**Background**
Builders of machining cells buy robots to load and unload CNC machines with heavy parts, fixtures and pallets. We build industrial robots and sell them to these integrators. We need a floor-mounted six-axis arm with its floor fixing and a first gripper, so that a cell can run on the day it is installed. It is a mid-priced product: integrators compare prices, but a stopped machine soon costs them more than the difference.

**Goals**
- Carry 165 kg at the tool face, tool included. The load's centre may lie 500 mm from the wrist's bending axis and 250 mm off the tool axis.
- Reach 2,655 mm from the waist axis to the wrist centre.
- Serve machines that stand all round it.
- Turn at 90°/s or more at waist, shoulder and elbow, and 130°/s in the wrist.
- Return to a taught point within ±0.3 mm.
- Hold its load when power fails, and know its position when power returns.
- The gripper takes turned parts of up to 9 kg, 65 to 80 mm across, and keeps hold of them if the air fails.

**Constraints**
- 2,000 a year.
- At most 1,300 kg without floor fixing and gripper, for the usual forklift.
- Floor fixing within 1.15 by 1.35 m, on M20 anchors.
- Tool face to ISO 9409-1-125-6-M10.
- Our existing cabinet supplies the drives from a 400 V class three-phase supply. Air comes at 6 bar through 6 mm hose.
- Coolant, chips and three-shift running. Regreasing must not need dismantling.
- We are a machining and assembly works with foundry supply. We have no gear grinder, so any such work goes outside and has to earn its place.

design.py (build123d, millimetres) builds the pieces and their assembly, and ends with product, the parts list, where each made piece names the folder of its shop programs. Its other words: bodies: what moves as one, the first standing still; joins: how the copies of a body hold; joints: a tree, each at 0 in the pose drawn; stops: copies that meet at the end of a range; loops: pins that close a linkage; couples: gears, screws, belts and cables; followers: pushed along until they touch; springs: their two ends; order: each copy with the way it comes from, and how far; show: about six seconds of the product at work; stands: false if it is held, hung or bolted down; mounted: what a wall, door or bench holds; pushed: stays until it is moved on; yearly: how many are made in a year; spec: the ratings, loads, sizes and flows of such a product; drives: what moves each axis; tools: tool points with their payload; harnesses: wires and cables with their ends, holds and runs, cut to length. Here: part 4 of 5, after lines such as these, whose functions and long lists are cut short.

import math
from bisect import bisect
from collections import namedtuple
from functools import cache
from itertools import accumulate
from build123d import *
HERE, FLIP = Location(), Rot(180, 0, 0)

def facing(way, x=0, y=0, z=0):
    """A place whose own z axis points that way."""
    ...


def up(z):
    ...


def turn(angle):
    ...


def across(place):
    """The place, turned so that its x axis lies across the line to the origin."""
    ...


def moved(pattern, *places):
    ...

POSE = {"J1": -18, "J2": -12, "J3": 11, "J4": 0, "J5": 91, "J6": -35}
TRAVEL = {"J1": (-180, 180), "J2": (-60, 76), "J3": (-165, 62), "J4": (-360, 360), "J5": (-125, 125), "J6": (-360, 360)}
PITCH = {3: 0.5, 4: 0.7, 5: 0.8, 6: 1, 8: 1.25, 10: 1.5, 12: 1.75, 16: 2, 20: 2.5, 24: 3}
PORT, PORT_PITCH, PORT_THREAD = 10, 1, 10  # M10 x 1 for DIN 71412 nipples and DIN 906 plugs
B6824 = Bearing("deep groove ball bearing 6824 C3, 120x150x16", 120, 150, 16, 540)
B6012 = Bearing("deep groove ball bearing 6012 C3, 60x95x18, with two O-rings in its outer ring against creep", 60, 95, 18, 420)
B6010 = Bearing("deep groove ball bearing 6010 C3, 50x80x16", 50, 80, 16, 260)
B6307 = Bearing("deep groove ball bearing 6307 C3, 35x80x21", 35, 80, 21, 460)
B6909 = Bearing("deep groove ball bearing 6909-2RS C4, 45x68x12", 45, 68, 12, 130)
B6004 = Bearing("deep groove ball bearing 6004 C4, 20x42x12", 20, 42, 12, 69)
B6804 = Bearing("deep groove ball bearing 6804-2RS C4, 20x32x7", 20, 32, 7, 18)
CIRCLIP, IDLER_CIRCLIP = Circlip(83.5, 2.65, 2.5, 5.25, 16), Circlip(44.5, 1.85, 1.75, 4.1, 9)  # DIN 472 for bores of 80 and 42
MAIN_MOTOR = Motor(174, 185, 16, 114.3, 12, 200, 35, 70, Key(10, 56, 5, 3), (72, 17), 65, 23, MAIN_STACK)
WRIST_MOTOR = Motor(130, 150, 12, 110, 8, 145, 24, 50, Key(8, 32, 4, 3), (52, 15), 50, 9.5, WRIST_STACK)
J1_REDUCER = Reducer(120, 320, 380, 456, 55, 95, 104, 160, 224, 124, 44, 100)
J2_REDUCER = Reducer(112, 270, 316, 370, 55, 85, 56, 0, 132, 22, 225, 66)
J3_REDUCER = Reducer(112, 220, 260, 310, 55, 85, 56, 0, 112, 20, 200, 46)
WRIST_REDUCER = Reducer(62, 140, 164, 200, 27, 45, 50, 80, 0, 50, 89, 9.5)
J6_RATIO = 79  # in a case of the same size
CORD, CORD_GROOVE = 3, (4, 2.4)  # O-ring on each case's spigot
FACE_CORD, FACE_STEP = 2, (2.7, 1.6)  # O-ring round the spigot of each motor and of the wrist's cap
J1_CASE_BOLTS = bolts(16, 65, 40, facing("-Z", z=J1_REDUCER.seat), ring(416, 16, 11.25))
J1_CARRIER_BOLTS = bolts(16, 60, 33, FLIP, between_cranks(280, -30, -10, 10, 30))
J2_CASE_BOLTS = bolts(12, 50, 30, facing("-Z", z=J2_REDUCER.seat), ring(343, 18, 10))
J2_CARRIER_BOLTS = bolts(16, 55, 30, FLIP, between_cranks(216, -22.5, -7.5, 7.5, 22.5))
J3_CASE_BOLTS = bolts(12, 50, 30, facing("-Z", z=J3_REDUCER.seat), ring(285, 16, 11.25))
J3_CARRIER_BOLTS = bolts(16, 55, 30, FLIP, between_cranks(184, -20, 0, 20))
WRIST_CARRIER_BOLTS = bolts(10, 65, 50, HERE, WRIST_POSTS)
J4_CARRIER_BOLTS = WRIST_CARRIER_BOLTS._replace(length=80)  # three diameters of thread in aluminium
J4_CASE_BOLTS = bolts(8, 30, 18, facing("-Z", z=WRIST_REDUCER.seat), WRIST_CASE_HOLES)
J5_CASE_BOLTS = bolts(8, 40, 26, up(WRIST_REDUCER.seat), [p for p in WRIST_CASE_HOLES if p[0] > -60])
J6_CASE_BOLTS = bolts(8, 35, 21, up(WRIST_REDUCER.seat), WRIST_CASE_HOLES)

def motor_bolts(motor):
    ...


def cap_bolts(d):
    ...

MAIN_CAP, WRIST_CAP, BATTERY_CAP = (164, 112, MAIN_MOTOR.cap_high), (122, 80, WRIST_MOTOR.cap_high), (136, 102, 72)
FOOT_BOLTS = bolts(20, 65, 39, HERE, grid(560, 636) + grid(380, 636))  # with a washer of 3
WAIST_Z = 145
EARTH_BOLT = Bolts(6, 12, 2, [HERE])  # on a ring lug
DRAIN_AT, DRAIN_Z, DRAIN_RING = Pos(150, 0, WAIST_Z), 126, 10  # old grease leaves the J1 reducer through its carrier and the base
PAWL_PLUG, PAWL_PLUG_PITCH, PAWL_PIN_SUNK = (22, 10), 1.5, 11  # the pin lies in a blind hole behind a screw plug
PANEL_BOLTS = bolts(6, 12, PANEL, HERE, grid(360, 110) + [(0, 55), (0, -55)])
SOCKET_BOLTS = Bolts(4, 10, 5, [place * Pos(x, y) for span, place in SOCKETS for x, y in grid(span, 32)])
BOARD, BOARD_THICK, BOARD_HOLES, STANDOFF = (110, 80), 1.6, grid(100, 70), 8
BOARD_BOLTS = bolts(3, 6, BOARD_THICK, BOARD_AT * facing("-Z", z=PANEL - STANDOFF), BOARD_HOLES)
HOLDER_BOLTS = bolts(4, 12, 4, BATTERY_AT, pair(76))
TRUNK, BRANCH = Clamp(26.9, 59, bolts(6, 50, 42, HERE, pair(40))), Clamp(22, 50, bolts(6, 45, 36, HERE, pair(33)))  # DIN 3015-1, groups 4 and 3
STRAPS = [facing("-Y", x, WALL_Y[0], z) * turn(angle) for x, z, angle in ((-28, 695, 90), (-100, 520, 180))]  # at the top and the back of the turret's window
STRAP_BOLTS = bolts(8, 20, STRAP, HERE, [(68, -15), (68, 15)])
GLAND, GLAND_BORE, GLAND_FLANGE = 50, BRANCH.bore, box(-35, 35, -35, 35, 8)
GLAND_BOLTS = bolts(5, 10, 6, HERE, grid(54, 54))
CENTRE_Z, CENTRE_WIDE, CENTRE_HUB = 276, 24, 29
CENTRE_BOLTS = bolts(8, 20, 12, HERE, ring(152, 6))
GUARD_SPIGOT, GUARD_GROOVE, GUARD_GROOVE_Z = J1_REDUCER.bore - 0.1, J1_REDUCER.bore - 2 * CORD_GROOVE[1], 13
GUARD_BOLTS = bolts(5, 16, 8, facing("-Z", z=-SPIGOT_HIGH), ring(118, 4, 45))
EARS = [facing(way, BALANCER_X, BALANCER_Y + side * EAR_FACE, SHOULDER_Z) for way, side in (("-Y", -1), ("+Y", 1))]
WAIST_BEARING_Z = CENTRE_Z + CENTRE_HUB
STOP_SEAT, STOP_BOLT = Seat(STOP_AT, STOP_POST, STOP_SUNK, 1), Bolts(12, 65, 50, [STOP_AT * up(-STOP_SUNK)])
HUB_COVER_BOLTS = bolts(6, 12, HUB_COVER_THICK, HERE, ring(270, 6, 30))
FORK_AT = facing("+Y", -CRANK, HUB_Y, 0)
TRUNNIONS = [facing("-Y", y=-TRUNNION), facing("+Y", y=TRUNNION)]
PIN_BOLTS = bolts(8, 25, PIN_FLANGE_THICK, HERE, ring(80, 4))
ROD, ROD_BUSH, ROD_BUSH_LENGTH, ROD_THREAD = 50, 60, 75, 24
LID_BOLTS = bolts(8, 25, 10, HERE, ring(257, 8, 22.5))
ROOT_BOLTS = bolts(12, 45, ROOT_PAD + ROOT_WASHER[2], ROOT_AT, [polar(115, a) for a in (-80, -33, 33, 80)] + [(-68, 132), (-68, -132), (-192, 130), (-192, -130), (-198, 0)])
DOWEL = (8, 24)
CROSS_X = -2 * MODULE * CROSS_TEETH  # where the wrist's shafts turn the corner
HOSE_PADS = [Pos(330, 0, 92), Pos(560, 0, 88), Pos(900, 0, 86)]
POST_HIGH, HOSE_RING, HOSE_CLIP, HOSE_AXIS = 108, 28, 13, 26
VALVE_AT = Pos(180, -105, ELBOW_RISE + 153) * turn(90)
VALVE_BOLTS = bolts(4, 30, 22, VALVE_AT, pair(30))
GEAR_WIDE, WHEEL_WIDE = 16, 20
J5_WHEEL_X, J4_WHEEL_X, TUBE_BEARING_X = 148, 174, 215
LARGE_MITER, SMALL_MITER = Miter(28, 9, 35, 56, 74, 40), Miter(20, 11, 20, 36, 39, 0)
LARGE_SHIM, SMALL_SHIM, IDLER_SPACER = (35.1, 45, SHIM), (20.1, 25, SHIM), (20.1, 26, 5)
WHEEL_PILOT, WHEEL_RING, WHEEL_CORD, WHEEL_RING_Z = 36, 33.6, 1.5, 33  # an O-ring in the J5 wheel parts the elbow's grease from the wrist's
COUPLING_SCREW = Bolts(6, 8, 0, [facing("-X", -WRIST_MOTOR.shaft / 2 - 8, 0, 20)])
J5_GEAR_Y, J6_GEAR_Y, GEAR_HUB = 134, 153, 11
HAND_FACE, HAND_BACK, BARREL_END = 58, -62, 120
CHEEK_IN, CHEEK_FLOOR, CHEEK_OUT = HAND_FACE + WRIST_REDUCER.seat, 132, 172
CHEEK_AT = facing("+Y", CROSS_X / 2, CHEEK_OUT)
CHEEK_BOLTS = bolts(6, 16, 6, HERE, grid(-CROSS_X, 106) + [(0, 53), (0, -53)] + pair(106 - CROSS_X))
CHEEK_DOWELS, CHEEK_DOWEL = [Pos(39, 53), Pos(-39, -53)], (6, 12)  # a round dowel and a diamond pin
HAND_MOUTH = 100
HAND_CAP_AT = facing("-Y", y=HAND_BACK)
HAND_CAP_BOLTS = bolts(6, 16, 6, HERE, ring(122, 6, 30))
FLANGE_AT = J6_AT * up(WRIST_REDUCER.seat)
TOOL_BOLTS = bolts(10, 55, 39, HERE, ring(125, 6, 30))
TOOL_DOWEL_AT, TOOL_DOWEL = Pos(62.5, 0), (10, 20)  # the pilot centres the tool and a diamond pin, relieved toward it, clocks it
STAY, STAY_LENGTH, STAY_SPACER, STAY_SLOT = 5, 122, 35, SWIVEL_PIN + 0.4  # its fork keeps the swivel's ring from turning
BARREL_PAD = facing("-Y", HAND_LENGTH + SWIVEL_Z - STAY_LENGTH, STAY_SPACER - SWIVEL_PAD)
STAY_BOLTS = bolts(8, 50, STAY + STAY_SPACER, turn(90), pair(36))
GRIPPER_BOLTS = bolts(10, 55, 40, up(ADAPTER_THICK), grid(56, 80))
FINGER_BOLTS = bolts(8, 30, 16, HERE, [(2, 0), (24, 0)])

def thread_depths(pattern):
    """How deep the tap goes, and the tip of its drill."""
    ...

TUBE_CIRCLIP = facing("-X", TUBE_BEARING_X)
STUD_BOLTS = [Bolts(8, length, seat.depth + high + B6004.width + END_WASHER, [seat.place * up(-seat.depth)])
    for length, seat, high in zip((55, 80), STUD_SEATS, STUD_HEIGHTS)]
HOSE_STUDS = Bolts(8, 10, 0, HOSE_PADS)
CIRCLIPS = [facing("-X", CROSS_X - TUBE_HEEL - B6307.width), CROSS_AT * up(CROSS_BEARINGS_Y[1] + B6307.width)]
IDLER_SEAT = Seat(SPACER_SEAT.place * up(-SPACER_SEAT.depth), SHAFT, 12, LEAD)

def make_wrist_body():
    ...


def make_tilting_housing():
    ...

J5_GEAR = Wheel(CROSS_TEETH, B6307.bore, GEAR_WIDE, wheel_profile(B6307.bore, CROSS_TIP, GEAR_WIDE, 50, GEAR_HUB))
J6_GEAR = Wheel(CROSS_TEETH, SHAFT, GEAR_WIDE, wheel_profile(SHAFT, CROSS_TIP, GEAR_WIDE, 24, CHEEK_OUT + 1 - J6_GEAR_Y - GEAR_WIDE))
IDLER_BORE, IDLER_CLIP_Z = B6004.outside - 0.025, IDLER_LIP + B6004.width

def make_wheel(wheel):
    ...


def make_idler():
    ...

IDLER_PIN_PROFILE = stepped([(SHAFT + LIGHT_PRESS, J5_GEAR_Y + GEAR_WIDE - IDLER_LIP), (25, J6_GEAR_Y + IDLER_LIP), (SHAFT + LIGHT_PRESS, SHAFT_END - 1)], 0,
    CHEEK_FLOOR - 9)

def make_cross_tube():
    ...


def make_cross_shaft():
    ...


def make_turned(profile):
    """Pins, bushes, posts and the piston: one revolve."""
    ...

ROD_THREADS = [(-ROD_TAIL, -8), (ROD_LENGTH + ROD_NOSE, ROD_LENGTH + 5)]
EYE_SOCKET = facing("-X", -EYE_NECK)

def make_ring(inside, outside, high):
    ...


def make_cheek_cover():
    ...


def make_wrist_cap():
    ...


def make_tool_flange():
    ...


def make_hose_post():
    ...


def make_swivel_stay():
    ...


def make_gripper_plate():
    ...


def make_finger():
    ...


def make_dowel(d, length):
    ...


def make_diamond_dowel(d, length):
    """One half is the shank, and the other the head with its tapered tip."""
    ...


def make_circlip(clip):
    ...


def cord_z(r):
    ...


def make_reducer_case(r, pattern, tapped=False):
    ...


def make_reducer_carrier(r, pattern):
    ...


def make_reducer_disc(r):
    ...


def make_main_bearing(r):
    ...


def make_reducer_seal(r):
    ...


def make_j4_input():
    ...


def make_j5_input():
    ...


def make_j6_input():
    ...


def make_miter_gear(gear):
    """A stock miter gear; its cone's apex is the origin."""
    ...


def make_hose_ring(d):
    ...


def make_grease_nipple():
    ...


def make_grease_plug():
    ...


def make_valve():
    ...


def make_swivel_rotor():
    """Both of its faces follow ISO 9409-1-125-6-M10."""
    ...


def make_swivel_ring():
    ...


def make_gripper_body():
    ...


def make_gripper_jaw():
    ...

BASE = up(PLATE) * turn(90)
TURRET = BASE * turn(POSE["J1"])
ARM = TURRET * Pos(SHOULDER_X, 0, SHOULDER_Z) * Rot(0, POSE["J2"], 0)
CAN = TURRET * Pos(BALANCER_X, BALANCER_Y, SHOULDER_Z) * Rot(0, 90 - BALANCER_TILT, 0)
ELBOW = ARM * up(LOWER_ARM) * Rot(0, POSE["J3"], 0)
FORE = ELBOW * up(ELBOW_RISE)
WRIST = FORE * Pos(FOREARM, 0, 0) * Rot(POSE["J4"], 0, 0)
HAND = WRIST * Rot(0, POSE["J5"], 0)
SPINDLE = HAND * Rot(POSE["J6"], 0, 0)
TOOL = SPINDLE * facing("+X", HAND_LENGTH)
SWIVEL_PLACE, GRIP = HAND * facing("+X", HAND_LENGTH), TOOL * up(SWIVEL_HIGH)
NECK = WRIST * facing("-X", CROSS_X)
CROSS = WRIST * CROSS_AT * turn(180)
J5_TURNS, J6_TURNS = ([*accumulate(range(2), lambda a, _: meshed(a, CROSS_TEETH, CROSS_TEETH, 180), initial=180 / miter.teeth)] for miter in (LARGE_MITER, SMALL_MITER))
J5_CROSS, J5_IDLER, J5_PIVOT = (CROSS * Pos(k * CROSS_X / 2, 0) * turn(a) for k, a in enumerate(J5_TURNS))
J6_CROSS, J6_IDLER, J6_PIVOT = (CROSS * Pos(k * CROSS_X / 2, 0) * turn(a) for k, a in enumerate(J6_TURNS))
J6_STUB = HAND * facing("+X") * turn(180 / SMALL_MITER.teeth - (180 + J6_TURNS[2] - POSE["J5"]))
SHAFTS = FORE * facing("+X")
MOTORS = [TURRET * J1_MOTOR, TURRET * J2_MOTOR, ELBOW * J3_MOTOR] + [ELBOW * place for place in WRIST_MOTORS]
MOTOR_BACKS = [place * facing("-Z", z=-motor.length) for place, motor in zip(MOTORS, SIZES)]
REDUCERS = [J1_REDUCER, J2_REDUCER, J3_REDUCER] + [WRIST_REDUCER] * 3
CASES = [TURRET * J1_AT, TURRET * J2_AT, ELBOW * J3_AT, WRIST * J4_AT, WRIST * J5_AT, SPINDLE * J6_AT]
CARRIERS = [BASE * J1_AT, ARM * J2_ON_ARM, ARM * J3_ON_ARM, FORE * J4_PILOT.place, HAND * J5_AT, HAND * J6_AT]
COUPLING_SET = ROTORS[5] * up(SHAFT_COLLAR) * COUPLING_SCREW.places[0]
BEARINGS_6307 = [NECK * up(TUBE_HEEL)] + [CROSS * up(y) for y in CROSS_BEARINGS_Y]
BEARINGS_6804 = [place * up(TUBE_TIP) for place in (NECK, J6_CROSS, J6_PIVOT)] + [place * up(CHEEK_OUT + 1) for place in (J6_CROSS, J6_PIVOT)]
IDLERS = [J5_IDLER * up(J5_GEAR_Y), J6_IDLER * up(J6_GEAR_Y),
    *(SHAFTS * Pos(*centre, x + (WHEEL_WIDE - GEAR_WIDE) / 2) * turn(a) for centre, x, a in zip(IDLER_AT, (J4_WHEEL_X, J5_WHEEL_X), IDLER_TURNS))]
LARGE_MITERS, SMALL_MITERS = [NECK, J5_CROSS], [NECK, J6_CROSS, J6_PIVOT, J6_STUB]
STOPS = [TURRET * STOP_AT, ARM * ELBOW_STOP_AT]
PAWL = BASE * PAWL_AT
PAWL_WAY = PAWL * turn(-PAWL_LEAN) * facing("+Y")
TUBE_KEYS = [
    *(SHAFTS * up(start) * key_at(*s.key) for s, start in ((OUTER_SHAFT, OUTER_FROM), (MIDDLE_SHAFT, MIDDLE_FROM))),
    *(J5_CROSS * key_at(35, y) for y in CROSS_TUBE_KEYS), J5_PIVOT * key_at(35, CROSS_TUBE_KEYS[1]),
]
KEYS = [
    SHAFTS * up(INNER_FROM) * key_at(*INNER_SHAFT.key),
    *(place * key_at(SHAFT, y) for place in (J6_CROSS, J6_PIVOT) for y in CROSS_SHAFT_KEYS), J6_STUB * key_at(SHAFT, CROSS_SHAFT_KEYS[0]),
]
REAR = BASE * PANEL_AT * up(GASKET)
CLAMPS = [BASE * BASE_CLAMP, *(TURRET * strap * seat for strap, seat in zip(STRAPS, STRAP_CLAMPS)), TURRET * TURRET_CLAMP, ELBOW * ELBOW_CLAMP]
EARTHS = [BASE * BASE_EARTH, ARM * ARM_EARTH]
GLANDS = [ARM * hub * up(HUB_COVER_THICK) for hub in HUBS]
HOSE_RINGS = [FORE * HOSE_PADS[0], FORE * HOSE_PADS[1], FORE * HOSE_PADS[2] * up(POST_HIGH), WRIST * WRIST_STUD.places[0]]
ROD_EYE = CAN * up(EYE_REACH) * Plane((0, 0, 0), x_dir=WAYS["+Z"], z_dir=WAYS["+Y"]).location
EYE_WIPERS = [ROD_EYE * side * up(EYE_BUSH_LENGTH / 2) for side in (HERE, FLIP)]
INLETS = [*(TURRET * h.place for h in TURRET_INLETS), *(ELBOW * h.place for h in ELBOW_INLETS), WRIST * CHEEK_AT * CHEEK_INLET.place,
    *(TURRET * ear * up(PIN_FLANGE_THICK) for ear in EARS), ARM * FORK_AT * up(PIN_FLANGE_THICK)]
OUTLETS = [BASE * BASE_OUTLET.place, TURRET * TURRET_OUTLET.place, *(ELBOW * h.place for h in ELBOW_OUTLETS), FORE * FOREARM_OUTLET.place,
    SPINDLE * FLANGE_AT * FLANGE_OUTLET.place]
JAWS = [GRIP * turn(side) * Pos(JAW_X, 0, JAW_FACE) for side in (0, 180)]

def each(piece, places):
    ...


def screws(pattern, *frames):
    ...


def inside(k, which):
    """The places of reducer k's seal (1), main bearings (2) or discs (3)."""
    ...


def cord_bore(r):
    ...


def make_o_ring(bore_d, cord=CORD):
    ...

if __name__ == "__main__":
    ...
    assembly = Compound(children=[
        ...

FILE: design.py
        *each(make_circlip(CIRCLIP), [WRIST * p for p in CIRCLIPS] + [FORE * TUBE_CIRCLIP]),  # Circlip
        *each(make_circlip(IDLER_CIRCLIP), [p * up(IDLER_CLIP_Z) for p in IDLERS]),  # Idler circlip
        CASES[3] * make_reducer_case(WRIST_REDUCER, J4_CASE_BOLTS),  # J4 reducer case
        CASES[4] * make_reducer_case(WRIST_REDUCER, J6_CASE_BOLTS, tapped=True),  # J5 reducer case
        *each(make_reducer_carrier(WRIST_REDUCER, WRIST_CARRIER_BOLTS), CARRIERS[3:5]),  # Wrist reducer carrier
        *each(make_reducer_seal(WRIST_REDUCER), inside(3, 1) + inside(4, 1)),  # Wrist reducer seal
        *each(make_main_bearing(WRIST_REDUCER), inside(3, 2) + inside(4, 2)),  # Wrist main bearing
        *each(make_reducer_disc(WRIST_REDUCER), inside(3, 3) + inside(4, 3)),  # Wrist reducer disc
        CASES[5] * make_reducer_case(WRIST_REDUCER, J6_CASE_BOLTS, tapped=True),  # J6 reducer case
        CARRIERS[5] * make_reducer_carrier(WRIST_REDUCER, WRIST_CARRIER_BOLTS),  # J6 reducer carrier
        *each(make_reducer_seal(WRIST_REDUCER), inside(5, 1)),  # J6 reducer seal
        *each(make_main_bearing(WRIST_REDUCER), inside(5, 2)),  # J6 main bearing
        *each(make_reducer_disc(WRIST_REDUCER), inside(5, 3)),  # J6 reducer disc
        *each(make_o_ring(cord_bore(WRIST_REDUCER)), [p * up(cord_z(WRIST_REDUCER)) for p in CASES[3:]]),  # Wrist O ring
        CARRIERS[3] * make_j4_input(),  # J4 reducer input
        J5_PIVOT * up(HAND_FACE) * make_j5_input(),  # J5 reducer input
        J6_STUB * up(BARREL_END) * make_j6_input(),  # J6 reducer input
        *screws(J4_CARRIER_BOLTS, CARRIERS[3]),  # J4 carrier screw
        *screws(WRIST_CARRIER_BOLTS, *CARRIERS[4:]),  # Wrist carrier screw
        *screws(J4_CASE_BOLTS, CASES[3]),  # J4 case screw
        *screws(J5_CASE_BOLTS, CASES[4]),  # J5 case screw
        *screws(J6_CASE_BOLTS, CASES[5]),  # J6 case screw
        WRIST * make_wrist_body(),  # Wrist body
        *each(make_miter_gear(LARGE_MITER), LARGE_MITERS),  # Large miter gear
        *each(make_miter_gear(SMALL_MITER), SMALL_MITERS),  # Small miter gear
        *each(make_ring(*LARGE_SHIM), [p * up(LARGE_MITER.back) for p in LARGE_MITERS]),  # Large shim
        *each(make_ring(*SMALL_SHIM), [p * up(SMALL_MITER.back) for p in SMALL_MITERS]),  # Small shim
        J5_CROSS * make_cross_tube(),  # Cross tube
        *each(make_cross_shaft(), [J6_CROSS, J6_PIVOT]),  # Cross shaft
        *each(make_wheel(J5_GEAR), [p * up(J5_GEAR_Y + GEAR_WIDE) * FLIP for p in (J5_CROSS, J5_PIVOT)]),  # J5 gear
        *each(make_wheel(J6_GEAR), [p * up(J6_GEAR_Y) for p in (J6_CROSS, J6_PIVOT)]),  # J6 gear
        *each(make_idler(), IDLERS),  # Idler gear
        WRIST * facing("+Y", CROSS_X / 2) * make_turned(IDLER_PIN_PROFILE),  # Idler pin
        WRIST * IDLER_SEAT.place * make_ring(*IDLER_SPACER),  # Idler spacer
        WRIST * CHEEK_AT * make_cheek_cover(),  # Cheek cover
        *screws(CHEEK_BOLTS, WRIST * CHEEK_AT),  # Cheek screw
        WRIST * CHEEK_AT * CHEEK_DOWELS[0] * up(-CHEEK_DOWEL[1] / 2) * make_dowel(*CHEEK_DOWEL),  # Cheek dowel
        WRIST * CHEEK_AT * across(CHEEK_DOWELS[1]) * make_diamond_dowel(*CHEEK_DOWEL),  # Cheek diamond pin
        HAND * make_tilting_housing(),  # Tilting housing
        HAND * HAND_CAP_AT * make_wrist_cap(),  # Wrist cap
        *screws(HAND_CAP_BOLTS, HAND * HAND_CAP_AT),  # Wrist cap screw
        HAND * HAND_CAP_AT * up(-FACE_STEP[1] / 2) * make_o_ring(HAND_MOUTH, FACE_CORD),  # Cap O ring
        SPINDLE * FLANGE_AT * make_tool_flange(),  # Tool flange
        *each(make_grease_nipple(), INLETS),  # Grease nipple
        *each(make_grease_plug(), OUTLETS),  # Grease plug
        FORE * HOSE_PADS[2] * make_hose_post(),  # Hose post
        *each(make_hose_ring(HOSE_RING), HOSE_RINGS[:3]),  # Hose ring
        HOSE_RINGS[3] * make_hose_ring(HOSE_CLIP),  # Hose clip
        ELBOW * VALVE_AT * make_valve(),  # Gripper valve
        *screws(VALVE_BOLTS, ELBOW),  # Valve screw
        *each(make_ring(8.4, 16, STAY_SPACER), [HAND * BARREL_PAD * p for p in STAY_BOLTS.places]),  # Stay spacer
        HAND * BARREL_PAD * up(STAY_SPACER) * make_swivel_stay(),  # Swivel stay
        *screws(STAY_BOLTS, HAND * BARREL_PAD),  # Stay screw
        *each(make_diamond_dowel(*TOOL_DOWEL), [face * across(TOOL_DOWEL_AT) for face in (TOOL, GRIP)]),  # Tool dowel
        TOOL * make_swivel_rotor(),  # Swivel rotor
        SWIVEL_PLACE * make_swivel_ring(),  # Swivel ring
        GRIP * make_gripper_plate(),  # Gripper plate
        *screws(TOOL_BOLTS, TOOL),  # Tool screw
        GRIP * make_gripper_body(),  # Gripper body
        *screws(GRIPPER_BOLTS, GRIP),  # Gripper screw
        *each(make_gripper_jaw(), JAWS),  # Gripper jaw
        *each(make_finger(), JAWS),  # Finger
        *screws(FINGER_BOLTS, *JAWS),  # Finger screw
    ])


# ================================================================ parts list
IRON, CAST_ALUMINIUM, ALUMINIUM, POM = "ductile iron", "aluminium A356", "aluminium 6061-T6", "acetal (POM)"
MILD, C45, TOUGH, GEAR_STEEL, BRONZE = "mild steel S235", "steel C45", "alloy steel 42CrMo4", "case-hardening steel 16MnCr5", "phosphor bronze"
STRUCTURAL = "structural steel S355"
YELLOW, DARK, BLACK, RED, STEEL, BLACKENED = "#f0d414 paint", "#2c3036 paint", "#17181b paint", "#c01e32 plastic", "steel", "blackened steel"


def made(material, finish, *names, **more):
    return {name: {"folder": name.lower().replace(" ", "_"), "material": material, "finish": finish, **more} for name in names}


def bought(name, material, finish, grams, **more):
    return {"bought": name, "material": material, "finish": finish, "grams": round(grams), **more}


def point(place, x=0, y=0, z=0):
    return [round(v, 3) for v in (place * Pos(x, y, z)).position]


def way(place, x=0, y=0, z=1):
    return [round(v, 6) for v in ((place * Pos(x, y, z)).position - place.position).normalized()]


def thread(d, z0, z1, pitch=None, place=HERE, male=False):
    return {"male": male, "d": d, "pitch": pitch or PITCH[d], "from": point(place, z=z0), "to": point(place, z=z1)}


def tapped(pattern, depth=None):
    return [thread(pattern.size, 0, -(depth or thread_depths(pattern)[0]), place=place) for place in pattern.places]


def o_ring(bore_d, cord):
    return {"bought": f"ORING {bore_d}x{cord}", "material": "rubber NBR"}


def motor_pieces(kind, motor, cap, name):
    grams = 1000 * motor.kg
    return {
        f"{kind} motor housing": bought(name, "aluminium", BLACK, 0.21 * grams, threads=tapped(moved(cap_bolts(cap[0]), facing("-Z", z=-motor.length)))),
        f"{kind} motor stator": bought(name, "steel", "copper", 0.39 * grams),
        f"{kind} motor rotor": bought(name, "steel", STEEL, 0.25 * grams, threads=[thread(8, motor.shaft_length, motor.shaft_length - 20)]),
        f"{kind} motor bearing": bought(name, "steel", STEEL, 0.015 * grams),
        f"{kind} motor brake": bought(name, "steel", BLACKENED, 0.1 * grams),
        f"{kind} motor encoder": bought(name, "aluminium", "black plastic", 250),
        f"{kind} motor O ring": o_ring(motor.spigot, FACE_CORD),
    }


def reducer_pieces(kind, r, name, finish, carrier_threads=(), case_threads=(), case=None):
    grams = 1000 * r.kg
    return {
        f"{case or kind} reducer case": bought(name, "steel", finish, 0.33 * grams, threads=list(case_threads)),
        f"{kind} reducer carrier": bought(name, "steel", BLACKENED, 0.42 * grams, threads=list(carrier_threads)),
        f"{kind} reducer seal": bought(name, "rubber NBR", "black rubber", 0.002 * grams),
        f"{kind} main bearing": bought(name, "steel", "chrome", 0.02 * grams),
        f"{kind} reducer disc": bought(name, "steel", STEEL, 0.055 * grams),
        **({f"{kind} reducer crank": bought(name, "steel", STEEL, 0.03 * grams)} if r.crank_circle else {}),
    }


J1_UNIT = f"hollow two-stage cycloidal reducer 4000 N m, {J1_REDUCER.ratio}:1"
J2_UNIT = f"two-stage cycloidal reducer 5400 N m, {J2_REDUCER.ratio}:1"
J3_UNIT = f"two-stage cycloidal reducer 4400 N m, {J3_REDUCER.ratio}:1"
WRIST_UNIT = f"hollow cycloidal reducer 1100 N m, {WRIST_REDUCER.ratio}:1"
J6_UNIT = f"hollow cycloidal reducer 1100 N m, {J6_RATIO}:1"
SWIVEL_UNIT = "rotary feed-through for air, 2 ways, ISO 9409-1-125-6-M10 on both faces"
# The gripper is this cell's tool, for parts to 9 kg; the payload of 165 kg is the rating of the tool flange
GRIPPER_UNIT = "parallel gripper with double-acting air cylinder, 2 x 30 mm, 1800 N at 6 bar, with closing spring of 1200 N and pilot-operated check valves"
# Class 12.9. Screws in turning parts, set screws, the piston's nut and the rod's eye are set with thread locker, which is not listed
SCREWS = {
    "Foot screw": FOOT_BOLTS, "Panel screw": PANEL_BOLTS, "Socket screw": SOCKET_BOLTS, "Board screw": BOARD_BOLTS, "Holder screw": HOLDER_BOLTS,
        "Earth screw": EARTH_BOLT,
    "Trunk clamp screw": TRUNK.screws, "Branch clamp screw": BRANCH.screws,
    "Guard screw": GUARD_BOLTS, "Centre gear screw": CENTRE_BOLTS, "Strap screw": STRAP_BOLTS, "Stop screw": STOP_BOLT,
    "J1 case screw": J1_CASE_BOLTS, "J2 case screw": J2_CASE_BOLTS, "J3 case screw": J3_CASE_BOLTS, "J4 case screw": J4_CASE_BOLTS,
        "J5 case screw": J5_CASE_BOLTS, "J6 case screw": J6_CASE_BOLTS,
    "J1 carrier screw": J1_CARRIER_BOLTS, "J2 carrier screw": J2_CARRIER_BOLTS, "J3 carrier screw": J3_CARRIER_BOLTS, "Wrist carrier screw": WRIST_CARRIER_BOLTS,
    "Main motor screw": motor_bolts(MAIN_MOTOR), "Wrist motor screw": motor_bolts(WRIST_MOTOR), "Cap screw": cap_bolts(MAIN_CAP[0]), "Pinion screw": (8, 20),
        "Draw bolt": (8, 70),
    "Hub cover screw": HUB_COVER_BOLTS, "Lid screw": LID_BOLTS, "Pin screw": PIN_BOLTS, "Forearm screw": ROOT_BOLTS, "Cheek screw": CHEEK_BOLTS,
        "Wrist cap screw": HAND_CAP_BOLTS,
    "Valve screw": VALVE_BOLTS, "Tool screw": TOOL_BOLTS, "Gripper screw": GRIPPER_BOLTS, "Finger screw": FINGER_BOLTS, "Gland screw": GLAND_BOLTS, "Stay screw": STAY_BOLTS,
    "J4 carrier screw": J4_CARRIER_BOLTS, "J4 idler screw": STUD_BOLTS[0], "J5 idler screw": STUD_BOLTS[1],
}
SPRINGS = ["Outer spring", "Middle spring", "Inner spring"]
BALL_BEARINGS = {"6824": B6824, "6012": B6012, "6010": B6010, "6909": B6909, "6307": B6307, "6804": B6804, "6004": B6004}
PIECES = {
    **made(MILD, "#4a4e57 paint", "Floor plate"), **made(IRON, DARK, "Base"), **made(MILD, DARK, "Connector panel", "Swivel stay"), **made(STRUCTURAL, BLACKENED, "Stop pawl"),
    **made(IRON, YELLOW, "Turret", "Lower arm", "Balancer can", "Balancer lid", "Elbow housing", "Wrist body", "Tilting housing"),
    **made(CAST_ALUMINIUM, YELLOW, "Forearm"),
    **made(ALUMINIUM, YELLOW, "Cheek cover", "Wrist cap"), **made(MILD, YELLOW, "Hub cover", "Clamp strap"),
    # The gears dip in fluid grease (NLGI 00) and run at 12 m/s at most; their flanks are ground after hardening, to ISO 1328 grade 6
    **made(GEAR_STEEL, STEEL, "Centre gear", "J1 pinion", "J4 pinion", "J5 pinion", "J4 wheel", "J5 wheel", "J5 gear", "J6 gear", "Idler gear"),
    **made(C45, STEEL, "Outer drive tube", "Middle drive tube", "Inner drive shaft", "Cross tube", "Cross shaft", "Idler pin", "Coupling", "Piston",
        "J4 idler stud", "J5 idler stud"),
    **made(C45, BLACKENED, "Guard tube", "Tool flange", "Finger"), **made(TOUGH, BLACKENED, "Stop post", "Pivot pin", "Eye pin"),
    **made(TOUGH, "chrome", "Balancer rod", threads=[thread(ROD_THREAD, *span, male=True) for span in ROD_THREADS]),
    **made(C45, BLACKENED, "Rod eye", threads=[thread(ROD_THREAD, -6, -35, place=EYE_SOCKET)]),
    **made(C45, YELLOW, "Hose post", threads=[thread(8, -10, -2, male=True), thread(8, POST_HIGH, POST_HIGH - 12)]),
    **made(BRONZE, "bronze", "Pivot bush", "Eye bush"),
    **made("spring steel", BLACKENED, *SPRINGS),
    **made("ABS", RED, "Main motor cap", "Wrist motor cap"), **made("ABS", "#a9a6aa plastic", "Battery cover"),
    **made("rubber NBR", "black rubber", "Stop sleeve", "Pawl sleeve", "Waist boot", "Panel gasket", "Battery gasket"),
    **made(ALUMINIUM, "#26282c paint", "Gripper plate"), **made(POM, "black plastic", "Guide ring"), **made("FR4", "green", "Encoder board"),
    **motor_pieces("Main", MAIN_MOTOR, MAIN_CAP, "AC servo motor 400 V, 30 N m at 18 A, 80 N m peak, 3600 rpm, with 90 V brake and absolute encoder"),
    **motor_pieces("Wrist", WRIST_MOTOR, WRIST_CAP, "AC servo motor 400 V, 12 N m at 9 A, 32 N m peak, 4500 rpm, with 90 V brake and absolute encoder"),
    **reducer_pieces("J1", J1_REDUCER, J1_UNIT, BLACKENED, tapped(J1_CARRIER_BOLTS) + tapped(GUARD_BOLTS)),
    **reducer_pieces("J2", J2_REDUCER, J2_UNIT, YELLOW, tapped(J2_CARRIER_BOLTS)),
    **reducer_pieces("J3", J3_REDUCER, J3_UNIT, YELLOW, tapped(J3_CARRIER_BOLTS)),
    **reducer_pieces("Wrist", WRIST_REDUCER, WRIST_UNIT, BLACKENED, case_threads=tapped(J6_CASE_BOLTS, 18), case="J5"),
    **reducer_pieces("J6", WRIST_REDUCER, J6_UNIT, BLACKENED, case_threads=tapped(J6_CASE_BOLTS, 18)),
    **{f"{kind} O ring": o_ring(cord_bore(r), CORD) for kind, r in zip(("J1", "J2", "J3", "Wrist"), REDUCERS)},
    "J4 reducer case": bought(WRIST_UNIT, "steel", YELLOW, 330 * WRIST_REDUCER.kg),
    "J1 reducer input": bought(J1_UNIT, "steel", STEEL, 2900, threads=tapped(moved(CENTRE_BOLTS, up(CENTRE_Z - WAIST_Z)), 9)),
    "J2 reducer input": bought(J2_UNIT, "steel", STEEL, 850), "J3 reducer input": bought(J3_UNIT, "steel", STEEL, 800),
    **{f"{joint} reducer input": bought(unit, "steel", STEEL, grams) for joint, unit, grams in (("J4", WRIST_UNIT, 700), ("J5", WRIST_UNIT, 830), ("J6", J6_UNIT, 1500))},
    **{f"Bearing {size} {which}": bought(b.name, "steel", "chrome", share * b.grams) for size, b in BALL_BEARINGS.items()
        for which, share in (("inner", 0.36), ("balls", 0.14), ("outer", 0.5))},
    **{name: {"bought": f"ISO4762 M{pattern[0]}x{pattern[1]}", "finish": BLACKENED} for name, pattern in SCREWS.items()},
    "Coupling set screw": {"bought": "ISO4026 M%dx%d" % COUPLING_SCREW[:2], "finish": BLACKENED},
    "Large miter gear": bought("hardened and ground miter gear, module 2.5, 28 teeth, bore 35 with keyway of 10", "steel", STEEL, 550),
    "Small miter gear": bought("hardened and ground miter gear, module 2.5, 20 teeth, bore 20 with keyway of 6", "steel", STEEL, 155),
    "Key": bought("parallel key DIN 6885-1 A 6x6x18", "steel", STEEL, 5), "Tube key": bought("parallel key DIN 6885-3 A 10x6x25", "steel", STEEL, 11),
    "Support washer": bought("hardened support washer DIN 988 S 35x45x2.5", "spring steel", STEEL, 12),
    "Seal sleeve": bought("inner ring for shaft seals IR 50x55x20, 60 HRC, plunge-ground", "steel", "chrome", 64),
    "Large shim": bought("shim ring DIN 988 35x45x1, in steps of 0.05", "steel", STEEL, 5), "Small shim": bought("shim ring 20x25x1, in steps of 0.05", "steel", STEEL, 1),
    "Idler spacer": bought("spacer ring 20x26x5", "steel", STEEL, 8), "Shaft plug": bought("expanding sealing plug 10x15", "steel", STEEL, 9),
    "Rod bush": bought("self-lubricating bronze bush with graphite plugs 50x60x75", "bronze", "bronze", 480),
    "Rod wiper": bought("rod wiper seal 50x60x7 NBR", "rubber NBR", "black rubber", 12), "Eye wiper": bought("pin wiper seal 40x48x4 NBR", "rubber NBR", "black rubber", 5),
    "Drain O ring": o_ring(DRAIN_RING, FACE_CORD), "Tube O ring": o_ring(WHEEL_RING, WHEEL_CORD), "Forearm washer": {"bought": "ISO7089 M12", "finish": BLACKENED},
    "Circlip": bought("circlip DIN 472 80x2.5", "spring steel", BLACKENED, 22, flexible=True),
    "Idler circlip": bought("circlip DIN 472 42x1.75", "spring steel", BLACKENED, 6, flexible=True),
    "Waist seal": bought("shaft seal with dust lip DIN 3760 AS 100x125x12 NBR", "rubber NBR", "black rubber", 60),
    "Tube seal": bought("shaft seal DIN 3760 55x72x8 FKM", "rubber FKM", "black rubber", 19),
    "Guard O ring": o_ring(round(GUARD_GROOVE), CORD), "Cap O ring": o_ring(HAND_MOUTH, FACE_CORD),
    "Large end washer": bought("shaft end washer 9x44x4", "steel", BLACKENED, 45), "Small end washer": bought("shaft end washer 9x30x4", "steel", BLACKENED, 20),
    "Anchor rod": {"bought": "ROD M20x60"},
    "Anchor nut": {"bought": "ISO4032 M20"}, "Washer": {"bought": "ISO7089 M20"}, "Piston nut": {"bought": "ISO4032 M24"},
        "Standoff": {"bought": f"STANDOFF M3x{STANDOFF}"},
    **{name: {"bought": "ISO2338 %dx%d" % size} for name, size in (("Forearm dowel", DOWEL), ("Cheek dowel", CHEEK_DOWEL))},
    "Forearm diamond pin": bought("hardened and ground diamond locating pin, head 8 e7, 12 high, shank 8 p6", "steel", STEEL, 8),
    "Cheek diamond pin": bought("hardened and ground diamond locating pin, head 6 e7, 6 high, shank 6 p6", "steel", STEEL, 2),
    "Tool dowel": bought("hardened and ground diamond locating pin, head 10 e7, 10 high, shank 10 p6", "steel", STEEL, 10),
    "Foot dowel": bought("hardened and ground round locating pin, head 20 e7, 25 high, shank 16 p6", "steel", STEEL, 93),
    "Diamond pin": bought("hardened and ground diamond locating pin, head 20 e7, 25 high, shank 16 p6", "steel", STEEL, 82),
    "Pawl pin": bought("hardened dowel pin with draw thread ISO 8735 20x65", "steel", STEEL, 148),
    "Pawl plug": bought("screw plug DIN 906 M22x1.5", "steel", BLACKENED, 25, threads=[thread(PAWL_PLUG[0], PAWL_PLUG[1], 0, PAWL_PLUG_PITCH, male=True)]),
    "Grease nipple": bought("grease nipple DIN 71412 A M10x1", "steel", "zinc steel", 7, threads=[thread(PORT, 2, -6, PORT_PITCH, male=True)]),
    "Grease plug": bought("screw plug DIN 906 M10x1", "steel", BLACKENED, 4, threads=[thread(PORT, 1, -7, PORT_PITCH, male=True)]),
    "Trunk clamp": bought(f"padded two-shell cable clamp DIN 3015-1, {TRUNK.bore} mm", "PP", "black plastic", 55),
    "Branch clamp": bought(f"padded two-shell cable clamp DIN 3015-1, {BRANCH.bore} mm", "PP", "black plastic", 32),
    "Gland": bought(f"split flanged cable gland, {GLAND_BORE} mm", "PA6", "black plastic", 70),
    **{name: bought(f"hinged hose holder {d} with M8 stud", "PA6", "black plastic", grams, threads=[thread(8, 0, -10, male=True)])
        for name, d, grams in (("Hose ring", HOSE_RING, 45), ("Hose clip", HOSE_CLIP, 25))},
    "Power socket": bought("heavy-duty panel socket, size 24 B, with gasket, IP65: frame with 2 earth terminals, 3 modules of 4 contacts 40 A 830 V "
        "and 3 modules of 8 contacts 16 A 400 V", "aluminium", "#c9c9cc paint", 340),
    "Signal socket": bought("heavy-duty panel socket with gasket, IP65, 24 contacts 10 A", "aluminium", "#c9c9cc paint", 170),
    "Air inlet": bought("push-in bulkhead union 6 mm, M16x1", "brass", "nickel", 40, threads=[thread(16, 0, -16, 1, male=True)]),
    "Air inlet nut": bought("lock nut M16x1", "brass", "nickel", 5, threads=[thread(16, 0, 5, 1)]),
    "Battery holder": bought("battery holder for 4 D cells, with leads", "PP", "black plastic", 60),
        "Cell": bought("alkaline cell LR20 1.5 V", "steel", "zinc steel", 140),
    "Gripper valve": bought("5/2 solenoid valve 24 V 1 W with pressure switch, push-in 6 mm", "aluminium", BLACK, 150),
    "Swivel rotor": bought(SWIVEL_UNIT, "aluminium", "#33363c paint", 1500), "Swivel ring": bought(SWIVEL_UNIT, "aluminium", "#33363c paint", 600),
    "Stay spacer": bought("spacer sleeve 8.4x16x35", "steel", BLACKENED, 40),
    "Gripper body": bought(GRIPPER_UNIT, "aluminium", "#33363c paint", 5200), "Gripper jaw": bought(GRIPPER_UNIT, "steel", BLACKENED, 620, threads=tapped(FINGER_BOLTS)),
}
PIECES["Forearm"]["threads"] = [thread(HOSE_STUDS.size, -2, -12, place=pad) for pad in HOSE_PADS]

# ================================================================ order of assembly; each copy is given to its body as it goes in
BODIES = {"base": []}


def on(body, *names):
    """Copies by name: "Key-3", or "Key-3..6" for a run of them, or "Turret" for the only one."""
    copies = []
    for name in names:
        piece, _, numbers = name.partition("-")
        first, _, last = (numbers or "1").partition("..")
        copies += [f"{piece}-{k}" for k in range(int(first), int(last or first) + 1)]
    BODIES.setdefault(body, []).extend(copies)
    return copies


def put(copies, place=None, travel=0):
    """A step that comes in along the place's z axis; from below it if travel is negative."""
    step = {"put": [copies] if isinstance(copies, str) else copies}
    return step if place is None else {**step, "from": way(place, z=travel), "travel": abs(travel)}


def led(copies, place, *moves):
    """A step whose way out is several moves in the place's own directions."""
    return {**put(copies), "path": [point(Rot(place.orientation), *move) for move in moves]}


def group(name, *steps):
    return {"group": name, "steps": list(steps)}


def bearing(size, k, inner, outer, balls=None):
    return on(inner, f"Bearing {size} inner-{k}") + on(balls or outer, f"Bearing {size} balls-{k}") + on(outer, f"Bearing {size} outer-{k}")


def key(k, body):
    return put(on(body, f"Key-{k}"), KEYS[k - 1], 8)


def tube_key(k, body):
    return put(on(body, f"Tube key-{k}"), TUBE_KEYS[k - 1], 8)


def nipple(k, body):
    return put(on(body, f"Grease nipple-{k}"), INLETS[k - 1], 20)


def plug(k, body):
    return put(on(body, f"Grease plug-{k}"), OUTLETS[k - 1], 20)


def clamp(k, body):
    kind, copy = ("Trunk", k) if k < 3 else ("Branch", k - 2)
    return [put(on(body, f"{kind} clamp-{copy}"), CLAMPS[k - 1], 80), put(on(body, f"{kind} clamp screw-{2 * copy - 1}..{2 * copy}"), CLAMPS[k - 1], 90)]


def fit_motor(axis, body, *fittings, travel=140, first=(), last=()):
    kind, k, rotor = "Main" if axis < 4 else "Wrist", (axis - 1) % 3 + 1, f"J{axis} rotor"
    fixed = on(body, *(f"{kind} motor {piece}-{k}" for piece in ("housing", "stator", "brake", "encoder"))) + on("J5 rotor drag" if axis == 5 else body,
        f"{kind} motor bearing-{2 * k - 1}..{2 * k}")
    return [
        group(f"J{axis} motor", put(fixed + on(rotor, f"{kind} motor rotor-{k}")), put(on(body, f"{kind} motor cap-{k}"), MOTOR_BACKS[axis - 1], 60),
              put(on(body, f"Cap screw-{4 * axis - 3}..{4 * axis}"), MOTOR_BACKS[axis - 1], 60), put(on(body, f"{kind} motor O ring-{k}"), MOTORS[axis - 1], 90),
              *first, *(put(on(rotor, name), MOTORS[axis - 1], 240) for name in fittings), *last),
        put(f"@J{axis} motor", MOTORS[axis - 1], -travel), put(on(body, f"{kind} motor screw-{4 * k - 3}..{4 * k}"), MOTORS[axis - 1], -260),
    ]


def miter(size, k, body, place, travel, key_number):
    """A miter gear is pressed home on its shim."""
    keyed = (tube_key if size == "Large" else key)(key_number, body)
    return [put(on(body, f"{size} shim-{k}"), place, travel), keyed, put(on(body, f"{size} miter gear-{k}"), place, travel)]


def idler(k, carrier, body, balls):
    place = IDLERS[k - 1]
    return group(body, put(on(body, f"Idler gear-{k}")), put(bearing(6004, k, carrier, body, balls), place, 20), put(on(body, f"Idler circlip-{k}"), place, 10))


def elbow_idler(axis, body, balls=None):
    k = axis - 1
    return [
        put(on("elbow", f"J{axis} idler stud"), SHAFTS, -30), idler(k, "elbow", body, balls),
        put(f"@{body}", SHAFTS, -40), put(on("elbow", f"Small end washer-{k}"), SHAFTS, -30), put(on("elbow", f"J{axis} idler screw"), SHAFTS, -90),
    ]


def fit_stop(k, body):
    return [put(on(body, f"Stop {piece}-{k}"), STOPS[k - 1], 140) for piece in ("post", "sleeve", "screw")]


def main_reducer(joint, case, carrier):
    return on(case, f"{joint} reducer case", f"{joint} reducer seal", f"{joint} main bearing-1..2") + on(carrier, f"{joint} reducer carrier",
        f"{joint} reducer disc-1..2", f"{joint} reducer crank-1..3")


def wrist_reducer(k, case, carrier, shaft, discs=None):
    kind, copy = ("Wrist", k) if k < 3 else ("J6", 1)
    unit = on(case, f"J{k + 3} reducer case", f"{kind} reducer seal-{copy}", f"{kind} main bearing-{2 * copy - 1}..{2 * copy}") + on(carrier,
        f"{kind} reducer carrier-{copy}") + on(discs or carrier, f"{kind} reducer disc-{copy}")
    return [put(unit + on(shaft, f"J{k + 3} reducer input")), put(on(case, f"Wrist O ring-{k}"), CASES[k + 2], 60)]


WAIST_STEPS = [
    put(on("turret", "Turret")), put(on("turret", "Waist seal"), TURRET, -120),
    group("J1 reducer", put(main_reducer("J1", "turret", "base") + on("centre gear", "J1 reducer input")), put(on("turret", "J1 O ring"), TURRET, 90),
          put(on("centre gear", "Centre gear"), TURRET, 60), put(on("centre gear", "Centre gear screw-1..6"), TURRET, 60),
              put(bearing(6824, 1, "centre gear", "turret"), TURRET, 30)),
    put("@J1 reducer", TURRET, -120), put(on("turret", "J1 case screw-1..16"), TURRET, -130),
    group("guard", put(on("base", "Guard tube")), put(on("base", "Guard O ring"), TURRET, 240)), put("@guard", TURRET, -250),
        put(on("base", "Guard screw-1..4"), TURRET, -30),
    group("foot", put(on("base", "Base")), put(on("base", "Drain O ring"), BASE, 100), plug(1, "base"),
          group("pawl", put(on("pawl", "Stop pawl")), put(on("pawl", "Pawl sleeve"), PAWL_WAY, 50)), put("@pawl", PAWL_WAY, 220),
          put(on("base", "Pawl pin"), PAWL, 90), put(on("base", "Pawl plug"), PAWL, 25)),
    put("@foot", TURRET, -130), put(on("base", "J1 carrier screw-1..12"), TURRET, -180),
    *(led(on("base", name), TURRET, (0, 0, 80), (0, 420, 0)) for name in ("Guide ring", "Waist boot")),
    *(step for k, strap in enumerate(STRAPS, 1) for step in (put(on("turret", f"Clamp strap-{k}"), TURRET * strap, 20),
        put(on("turret", f"Strap screw-{2 * k - 1}..{2 * k}"), TURRET * strap, 30))),
    nipple(1, "turret"), nipple(2, "turret"), plug(2, "turret"),
]

BALANCER_STEPS = [  # a press holds the piston against the springs while the eye is screwed on, and a jack draws the rod out to its pin
    put(on("can", "Balancer can")), put(on("can", "Rod bush"), CAN, 90), *(put(on("can", f"Pivot bush-{k + 1}"), CAN * p, 40) for k, p in enumerate(TRUNNIONS)),
    *(put(on("can", spring), CAN, -450) for spring in SPRINGS),
    group("piston", put(on("rod", "Balancer rod")), put(on("rod", "Piston"), CAN, -60), put(on("rod", "Piston nut"), CAN, -40)), put("@piston", CAN, -540),
    put(on("can", "Rod wiper"), CAN, 70),
    group("eye", put(on("rod", "Rod eye")), put(on("rod", "Eye bush"), ROD_EYE, 60), *(put(on("rod", f"Eye wiper-{k}"), p, 20) for k, p in enumerate(EYE_WIPERS, 1))),
    put("@eye", CAN, 40),
    put(on("can", "Balancer lid"), CAN, -40), put(on("can", "Lid screw-1..8"), CAN, -60),
]
HAND_STEPS = [
    put(on("hand", "Tilting housing")),
    group("J5 reducer", *wrist_reducer(2, "wrist", "hand", "J5 input"), tube_key(5, "J5 input")), put("@J5 reducer", J5_PIVOT, 30),
        put(on("hand", "Wrist carrier screw-1..12"), J5_PIVOT, 90),
    group("pivot shaft", put(on("J6 pivot", "Cross shaft-2")), put(bearing(6804, 3, "J6 pivot", "hand"), J6_PIVOT, -40),
        *miter("Small", 3, "J6 pivot", J6_PIVOT, -30, 4)),
    put("@pivot shaft", J6_PIVOT, -260),
    group("J6 reducer", *wrist_reducer(3, "flange", "hand", "J6 input", "J6 discs"), *miter("Small", 4, "J6 input", J6_STUB, -30, 6)),
    put("@J6 reducer", J6_STUB, 120), put(on("hand", "Wrist carrier screw-13..24"), J6_STUB, 90),
    put(on("flange", "Tool flange"), TOOL, 30), put(on("flange", "J6 case screw-1..16"), TOOL, 70),
    put(on("hand", "Cap O ring"), J6_PIVOT, -20), put(on("hand", "Wrist cap"), J6_PIVOT, -20), put(on("hand", "Wrist cap screw-1..6"), J6_PIVOT, -30), plug(6, "flange"),
]
WRIST_STEPS = [
    put(on("wrist", "Wrist body")),
    group("middle tube", put(on("J5 shaft", "Middle drive tube")), put(on("J5 shaft", "Support washer"), SHAFTS, 65),
        put(bearing(6307, 1, "J5 shaft", "wrist"), SHAFTS, 60),
        *miter("Large", 1, "J5 shaft", SHAFTS, 40, 2), put(on("J5 shaft", "Tube O ring"), SHAFTS, -40),
          group("inner shaft", put(on("J6 rotor", "Inner drive shaft")), put(on("J6 rotor", "Shaft plug"), SHAFTS, 20),
              put(bearing(6804, 1, "J6 rotor", "J5 shaft", "J6 rotor drag"), SHAFTS, 40),
              *miter("Small", 1, "J6 rotor", SHAFTS, 30, 1)),
          put("@inner shaft", SHAFTS, 1000)),
    put("@middle tube", NECK, 120), put(on("wrist", "Circlip-1"), NECK, 950),
    group("cross tube", put(on("J5 cross", "Cross tube")), put(bearing(6307, 2, "J5 cross", "wrist"), CROSS, -60),
        put(bearing(6307, 3, "J5 cross", "wrist"), CROSS, 55), tube_key(4, "J5 cross"), *miter("Large", 2, "J5 cross", CROSS, -40, 3),
          group("cross shaft", put(on("J6 cross", "Cross shaft-1")), put(bearing(6804, 2, "J6 cross", "J5 cross"), CROSS, -40),
              *miter("Small", 2, "J6 cross", CROSS, -30, 2)),
          put("@cross shaft", CROSS, -170)),
    put("@cross tube", CROSS, 170), put(on("wrist", "Circlip-2"), CROSS, 70),
    group("hand", *HAND_STEPS), put("@hand", CROSS, -260),
    put(on("J5 cross", "J5 gear-1") + on("J5 input", "J5 gear-2"), CROSS, 70),
    group("idlers", put(on("wrist", "Idler pin")),
          *(step for k, body, balls, travel in ((1, "J5 idler", None, -40), (2, "J6 idler", "J6 idler drag", 40)) for step in (
              idler(k, "wrist", body, balls), put(f"@{body}", CROSS, travel)))),
    put(on("wrist", "Idler spacer"), CROSS, 60), put("@idlers", CROSS, 70),
    *(led(on(body, f"Key-{k}"), place, (5, 0, 0), (0, 0, 40)) for k, body, place in ((3, "J6 cross", J6_CROSS), (5, "J6 pivot", J6_PIVOT))),
    put(on("J6 cross", "J6 gear-1") + on("J6 pivot", "J6 gear-2"), CROSS, 40),
    put(bearing(6804, 4, "J6 cross", "wrist", "J6 cross drag"), CROSS, 20), put(bearing(6804, 5, "J6 pivot", "wrist"), CROSS, 20),
    put(on("wrist", "Cheek dowel", "Cheek diamond pin"), CROSS, 20),
    put(on("wrist", "Cheek cover"), CROSS, 20), put(on("wrist", "Cheek screw-1..8"), CROSS, 30), put(on("wrist", "J5 case screw-1..12"), CROSS, 100),
        nipple(5, "wrist"),
]
FOREARM_STEPS = [
    put(on("elbow", "Forearm")), put(on("elbow", "Tube seal-1"), SHAFTS, -50), put(bearing(6010, 1, "J4 shaft", "elbow"), SHAFTS, -40),
    put(on("elbow", "Circlip-3"), SHAFTS, -30), plug(5, "elbow"),
    group("outer tube", put(on("J4 shaft", "Outer drive tube")), put(on("J4 shaft", "Seal sleeve-1"), SHAFTS, -70), put(on("J4 shaft", "Seal sleeve-2"), SHAFTS, 60)),
    put("@outer tube", SHAFTS, 800), put(on("elbow", "Tube seal-2"), SHAFTS, 60),
    led(on("J4 shaft", "Tube key-1"), SHAFTS, (5, 0, 0), (0, 0, -35)), put(on("J4 shaft", "J4 wheel"), SHAFTS, -40),
    group("J4 reducer", *wrist_reducer(1, "wrist", "elbow", "J4 shaft", "J4 discs")), put("@J4 reducer", SHAFTS, 50),
        put(on("elbow", "J4 carrier screw-1..12"), SHAFTS, 90),
    *elbow_idler(4, "J4 idler"),
    group("J5 wheel", put(on("J5 shaft", "J5 wheel")), put(bearing(6909, 1, "J5 shaft", "J4 shaft"), SHAFTS, 30)), put("@J5 wheel", SHAFTS, -40),
    *elbow_idler(5, "J5 elbow idler", "J5 elbow idler drag"),
]
ELBOW_STEPS = [
    put(on("elbow", "Elbow housing")), nipple(3, "elbow"), nipple(4, "elbow"), plug(3, "elbow"), plug(4, "elbow"),
    group("J3 reducer", put(main_reducer("J3", "elbow", "arm")), put(on("elbow", "J3 O ring"), CASES[2], 40)), put("@J3 reducer", CASES[2], -130),
        put(on("elbow", "J3 case screw-1..16"), CASES[2], -120),
    *fit_motor(3, "elbow", "J3 reducer input", "Draw bolt-2"),
    put(on("elbow", "Forearm dowel", "Forearm diamond pin"), SHAFTS, 30), put(on("elbow", "Gripper valve"), ELBOW, 30), put(on("elbow", "Valve screw-1..2"), ELBOW, 40),
]
PANEL_STEPS = [
    put(on("base", "Connector panel")), put(on("base", "Standoff-1..4"), REAR, 20), put(on("base", "Encoder board"), REAR, -30),
        put(on("base", "Board screw-1..4"), REAR, -30),
    put(on("base", "Power socket", "Signal socket"), REAR, 30), put(on("base", "Socket screw-1..8"), REAR, 40), put(on("base", "Air inlet"), REAR, 30),
        put(on("base", "Air inlet nut"), REAR, -30),
]
ORDER = [
    put(on("base", "Anchor rod-1..4")), put(on("base", "Floor plate"), BASE, 70), put(on("base", "Washer-1..4"), BASE, 40), put(on("base", "Anchor nut-1..4"), BASE, 40),
    put(on("base", "Foot dowel", "Diamond pin"), BASE, 60), group("waist", *WAIST_STEPS), put("@waist", BASE, 60), put(on("base", "Washer-5..12"), BASE, 20), put(on("base", "Foot screw-1..8"), BASE, 80),
    *fit_motor(1, "turret", "Large end washer", "Pinion screw-1", travel=330, first=[
        group("J1 pinion", put(on("J1 rotor", "J1 pinion")), put(bearing(6012, 1, "J1 rotor", "turret"), TURRET, 180)), put("@J1 pinion", MOTORS[0], 240)]),
    group("J2 reducer", put(main_reducer("J2", "turret", "arm")), put(on("turret", "J2 O ring"), CASES[1], 40)), put("@J2 reducer", CASES[1], -60),
        put(on("turret", "J2 case screw-1..18"), CASES[1], -120),
    *fit_stop(1, "turret"),
    put(on("arm", "Lower arm"), CASES[1], -120), put(on("arm", "J2 carrier screw-1..12"), CASES[1], -170), *fit_motor(2, "turret", "J2 reducer input", "Draw bolt-1"),
    *fit_stop(2, "arm"),
    group("elbow", *ELBOW_STEPS), put("@elbow", CASES[2], 60), put(on("arm", "J3 carrier screw-1..9"), CASES[2], -170),
    group("forearm", *FOREARM_STEPS), put("@forearm", SHAFTS, 100),
    *(led(on("elbow", f"Forearm {piece}-{run}"), FORE, (50, 0, 0), (0, aside, 0)) for piece in ("washer", "screw") for run, aside in (("1..4", 120), ("5..9", -120))),
    group("wrist", *WRIST_STEPS), put("@wrist", SHAFTS, 920),
    *(led(on("wrist", f"J4 case screw-{run}"), WRIST, (-54, 0, 0), (0, 0, aside)) for run, aside in (("1..8", -140), ("9..16", 140))),
    *fit_motor(6, "elbow", "Coupling", last=[put(on("J6 rotor", "Coupling set screw"), COUPLING_SET, 20)]),
    *(step for axis in (4, 5) for step in fit_motor(axis, "elbow", f"J{axis} pinion", f"Small end washer-{axis - 3}", f"Pinion screw-{axis - 2}")),
    # The harness is laid here, with J1 at its middle. Its clamps, covers and glands close round it, those in the base through the panel's window
    put(on("base", "Earth screw-1"), EARTHS[0], 230), put(on("arm", "Earth screw-2"), EARTHS[1], 130),
    *(step for k, body in enumerate(("base", "turret", "turret", "turret", "elbow"), 1) for step in clamp(k, body)),
    *(step for k, gland in enumerate(GLANDS, 1) for step in (
        *(led(on("arm", f"Hub cover-{2 * k - half}"), gland, (0, 0, 5), (0, aside, 0)) for half, aside in ((1, 60), (0, -60))),
        put(on("arm", f"Hub cover screw-{6 * k - 5}..{6 * k}"), gland, 30), put(on("arm", f"Gland-{k}"), gland, 20),
        put(on("arm", f"Gland screw-{4 * k - 3}..{4 * k}"), gland, 40))),
    group("balancer", *BALANCER_STEPS), led("@balancer", TURRET, (-140, 0, 500)),
    *(step for k, ear in enumerate(EARS) for step in (put(on("turret", f"Pivot pin-{k + 1}"), TURRET * ear, 90),
        put(on("turret", f"Pin screw-{4 * k + 1}..{4 * k + 4}"), TURRET * ear, 40), nipple(6 + k, "turret"))),
    put(on("arm", "Eye pin"), ARM * FORK_AT, 140), put(on("arm", "Pin screw-9..12"), ARM * FORK_AT, 40), nipple(8, "arm"),
    put(on("base", "Battery holder"), BASE, 50), put(on("base", "Holder screw-1..2"), BASE, 50),
    *(put(on("base", f"Cell-{k + 1}"), BASE * turn(45 + 90 * k) * facing("+X"), 30) for k in range(4)),
    put(on("base", "Battery gasket"), BASE, 75), put(on("base", "Battery cover"), BASE, 70), put(on("base", "Cap screw-25..28"), BASE, 40),
    put(on("base", "Panel gasket"), REAR, 20), group("panel", *PANEL_STEPS), put("@panel", REAR, 60), put(on("base", "Panel screw-1..6"), REAR, 30),
    put(on("elbow", "Hose post"), FORE, 20), put(on("elbow", "Hose ring-1..3"), FORE, 20),
    put(on("wrist", "Hose clip"), WRIST, 20), *(put(on("hand", name), HAND * BARREL_PAD, 60) for name in ("Stay spacer-1..2", "Swivel stay", "Stay screw-1..2")),
    put(on("flange", "Tool dowel-1"), TOOL, 20), put(on("flange", "Swivel rotor") + on("hand", "Swivel ring"), TOOL, 30),
    put(on("flange", "Tool dowel-2"), TOOL, 20), put(on("flange", "Gripper plate"), TOOL, 20), put(on("flange", "Tool screw-1..6"), TOOL, 70),
    put(on("flange", "Gripper body") + on("jaw 1", "Gripper jaw-1") + on("jaw 2", "Gripper jaw-2"), TOOL, 20), put(on("flange", "Gripper screw-1..4"), TOOL, 70),
    *(put(on("jaw 1", one) + on("jaw 2", other), TOOL, 70) for one, other in (("Finger-1", "Finger-2"), ("Finger screw-1..2", "Finger screw-3..4"))),
]

SEATED = {  # each ball bearing: the shaft that it is pressed on, and the bore that it is pressed in; None where that ring is bedded or clamped
    "6824": [("J1 reducer input-1", "Turret-1")], "6012": [("J1 pinion-1", "Turret-1")], "6010": [("Outer drive tube-1", "Forearm-1")], "6909": [("J5 wheel-1", "J4 wheel-1")],
    "6307": [("Middle drive tube-1", None), ("Cross tube-1", None), ("Cross tube-1", None)],
    "6804": [("Inner drive shaft-1", "Middle drive tube-1"), ("Cross shaft-1", "Cross tube-1"), ("Cross shaft-2", "Tilting housing-1"),
        ("Cross shaft-1", None), ("Cross shaft-2", None)],
    "6004": [("Idler pin-1", "Idler gear-1"), ("Idler pin-1", "Idler gear-2"), (None, "Idler gear-3"), (None, "Idler gear-4")],
}
# Dowels, seals, standoffs, the rod's bush and the 6012 are drawn at their nominal size; their grip lies in their tolerance, knurl or O-rings
PRESSED = [
    *((f"Bearing {size} {which}-{k + 1}", mate) for size, seats in SEATED.items() for k, mates in enumerate(seats) for which, mate in zip(("inner", "outer"), mates) if mate),
    ("Pawl pin-1", "Base-1"), ("Guide ring-1", "Guard tube-1"), ("Waist boot-1", "Guard tube-1"), ("Rod wiper-1", "Balancer can-1"), ("Shaft plug-1", "Inner drive shaft-1"),
    ("J4 wheel-1", "Outer drive tube-1"), ("Large miter gear-1", "Middle drive tube-1"), ("Large miter gear-2", "Cross tube-1"),
    ("Small miter gear-1", "Inner drive shaft-1"), ("Small miter gear-2", "Cross shaft-1"), ("Small miter gear-3", "Cross shaft-2"),
        ("Small miter gear-4", "J6 reducer input-1"),
    ("J5 gear-1", "Cross tube-1"), ("J5 gear-2", "J5 reducer input-1"), ("J6 gear-1", "Cross shaft-1"), ("J6 gear-2", "Cross shaft-2"),
    ("Idler pin-1", "Wrist body-1"), ("Waist seal-1", "Turret-1"), ("Rod bush-1", "Balancer can-1"), ("Eye bush-1", "Rod eye-1"),
    ("Tool dowel-1", "Tool flange-1"), ("Tool dowel-2", "Swivel rotor-1"), ("Forearm dowel-1", "Elbow housing-1"), ("Forearm diamond pin-1", "Elbow housing-1"),
    ("Cheek dowel-1", "Wrist body-1"), ("Cheek diamond pin-1", "Wrist body-1"),
    *((f"{piece}-{k}", mate) for k in (1, 2) for piece, mate in (("Pivot bush", "Balancer can-1"),
        ("Tube seal", "Forearm-1"), ("Eye wiper", "Rod eye-1"), ("Seal sleeve", "Outer drive tube-1"))),
    ("Foot dowel-1", "Floor plate-1"), ("Diamond pin-1", "Floor plate-1"),
    *((f"Standoff-{k}", "Connector panel-1") for k in range(1, 5)),
]
SEALED = [  # bolted faces that close a grease room are laid in anaerobic flange sealant
    ("J2 reducer carrier-1", "Lower arm-1"), ("J3 reducer carrier-1", "Lower arm-1"), ("Forearm-1", "Elbow housing-1"), ("Wrist reducer carrier-1", "Forearm-1"),
    ("Cheek cover-1", "Wrist body-1"), ("Wrist reducer carrier-2", "Tilting housing-1"), ("J6 reducer carrier-1", "Tilting housing-1"),
]
BEDDED = [  # outer rings that slide home on their shafts are set in retaining compound, so that no press goes through the balls
    *((f"Bearing 6307 outer-{k}", "Wrist body-1") for k in (1, 2, 3)), *((f"Bearing 6804 outer-{k}", "Cheek cover-1") for k in (4, 5)),
]
JOINS = [*([*both, "press"] for both in PRESSED), *([*both, "glue"] for both in SEALED + BEDDED), *([f"Stop sleeve-{k}", f"Stop post-{k}", "glue"] for k in (1, 2)),
    ["Pawl sleeve-1", "Stop pawl-1", "glue"], *([f"Cell-{k}", "Battery holder-1", "snap"] for k in range(1, 5))]


# ================================================================ motion
def hinge(name, parent, moves, place):
    limits = {"range": [end - POSE[name] for end in TRAVEL[name]]} if name in TRAVEL else {}
    return {"name": name, "type": "hinge", "on": parent, "moves": moves, "at": point(place), "axis": way(place), **limits}


def geared(follows, drive, ratio, follower, driver, **more):
    return {"follows": follows, "drive": drive, "ratio": ratio, "between": [follower, driver], **more}


SPINNING = [  # body, what carries it, and where
    ("centre gear", "turret", TURRET * up(WAIST_BEARING_Z)), ("J1 rotor", "turret", MOTORS[0]), ("J2 rotor", "turret", MOTORS[1]), ("J3 rotor", "elbow", MOTORS[2]),
    ("J4 shaft", "elbow", SHAFTS * up(TUBE_BEARING_X)), ("J4 idler", "elbow", IDLERS[2]), ("J4 rotor", "elbow", MOTORS[3]),
    ("J5 input", "wrist", J5_PIVOT * up(CHEEK_IN)), ("J5 idler", "wrist", IDLERS[0]), ("J5 cross", "wrist", BEARINGS_6307[1]), ("J5 shaft", "wrist", BEARINGS_6307[0]),
    ("J4 discs", "wrist", CASES[3]), ("J6 discs", "flange", CASES[5]),  # they swing on the carrier's posts, and so turn back against the case
    ("J6 input", "hand", CARRIERS[5]), ("J6 pivot", "hand", BEARINGS_6804[2]),
]
DRAGGED = [("J5 rotor", "elbow", MOTORS[4]), ("J5 elbow idler", "elbow", IDLERS[3]),
    ("J6 idler", "wrist", IDLERS[1]), ("J6 cross", "wrist", BEARINGS_6804[3]), ("J6 rotor", "wrist", BEARINGS_6804[0] * FLIP)]
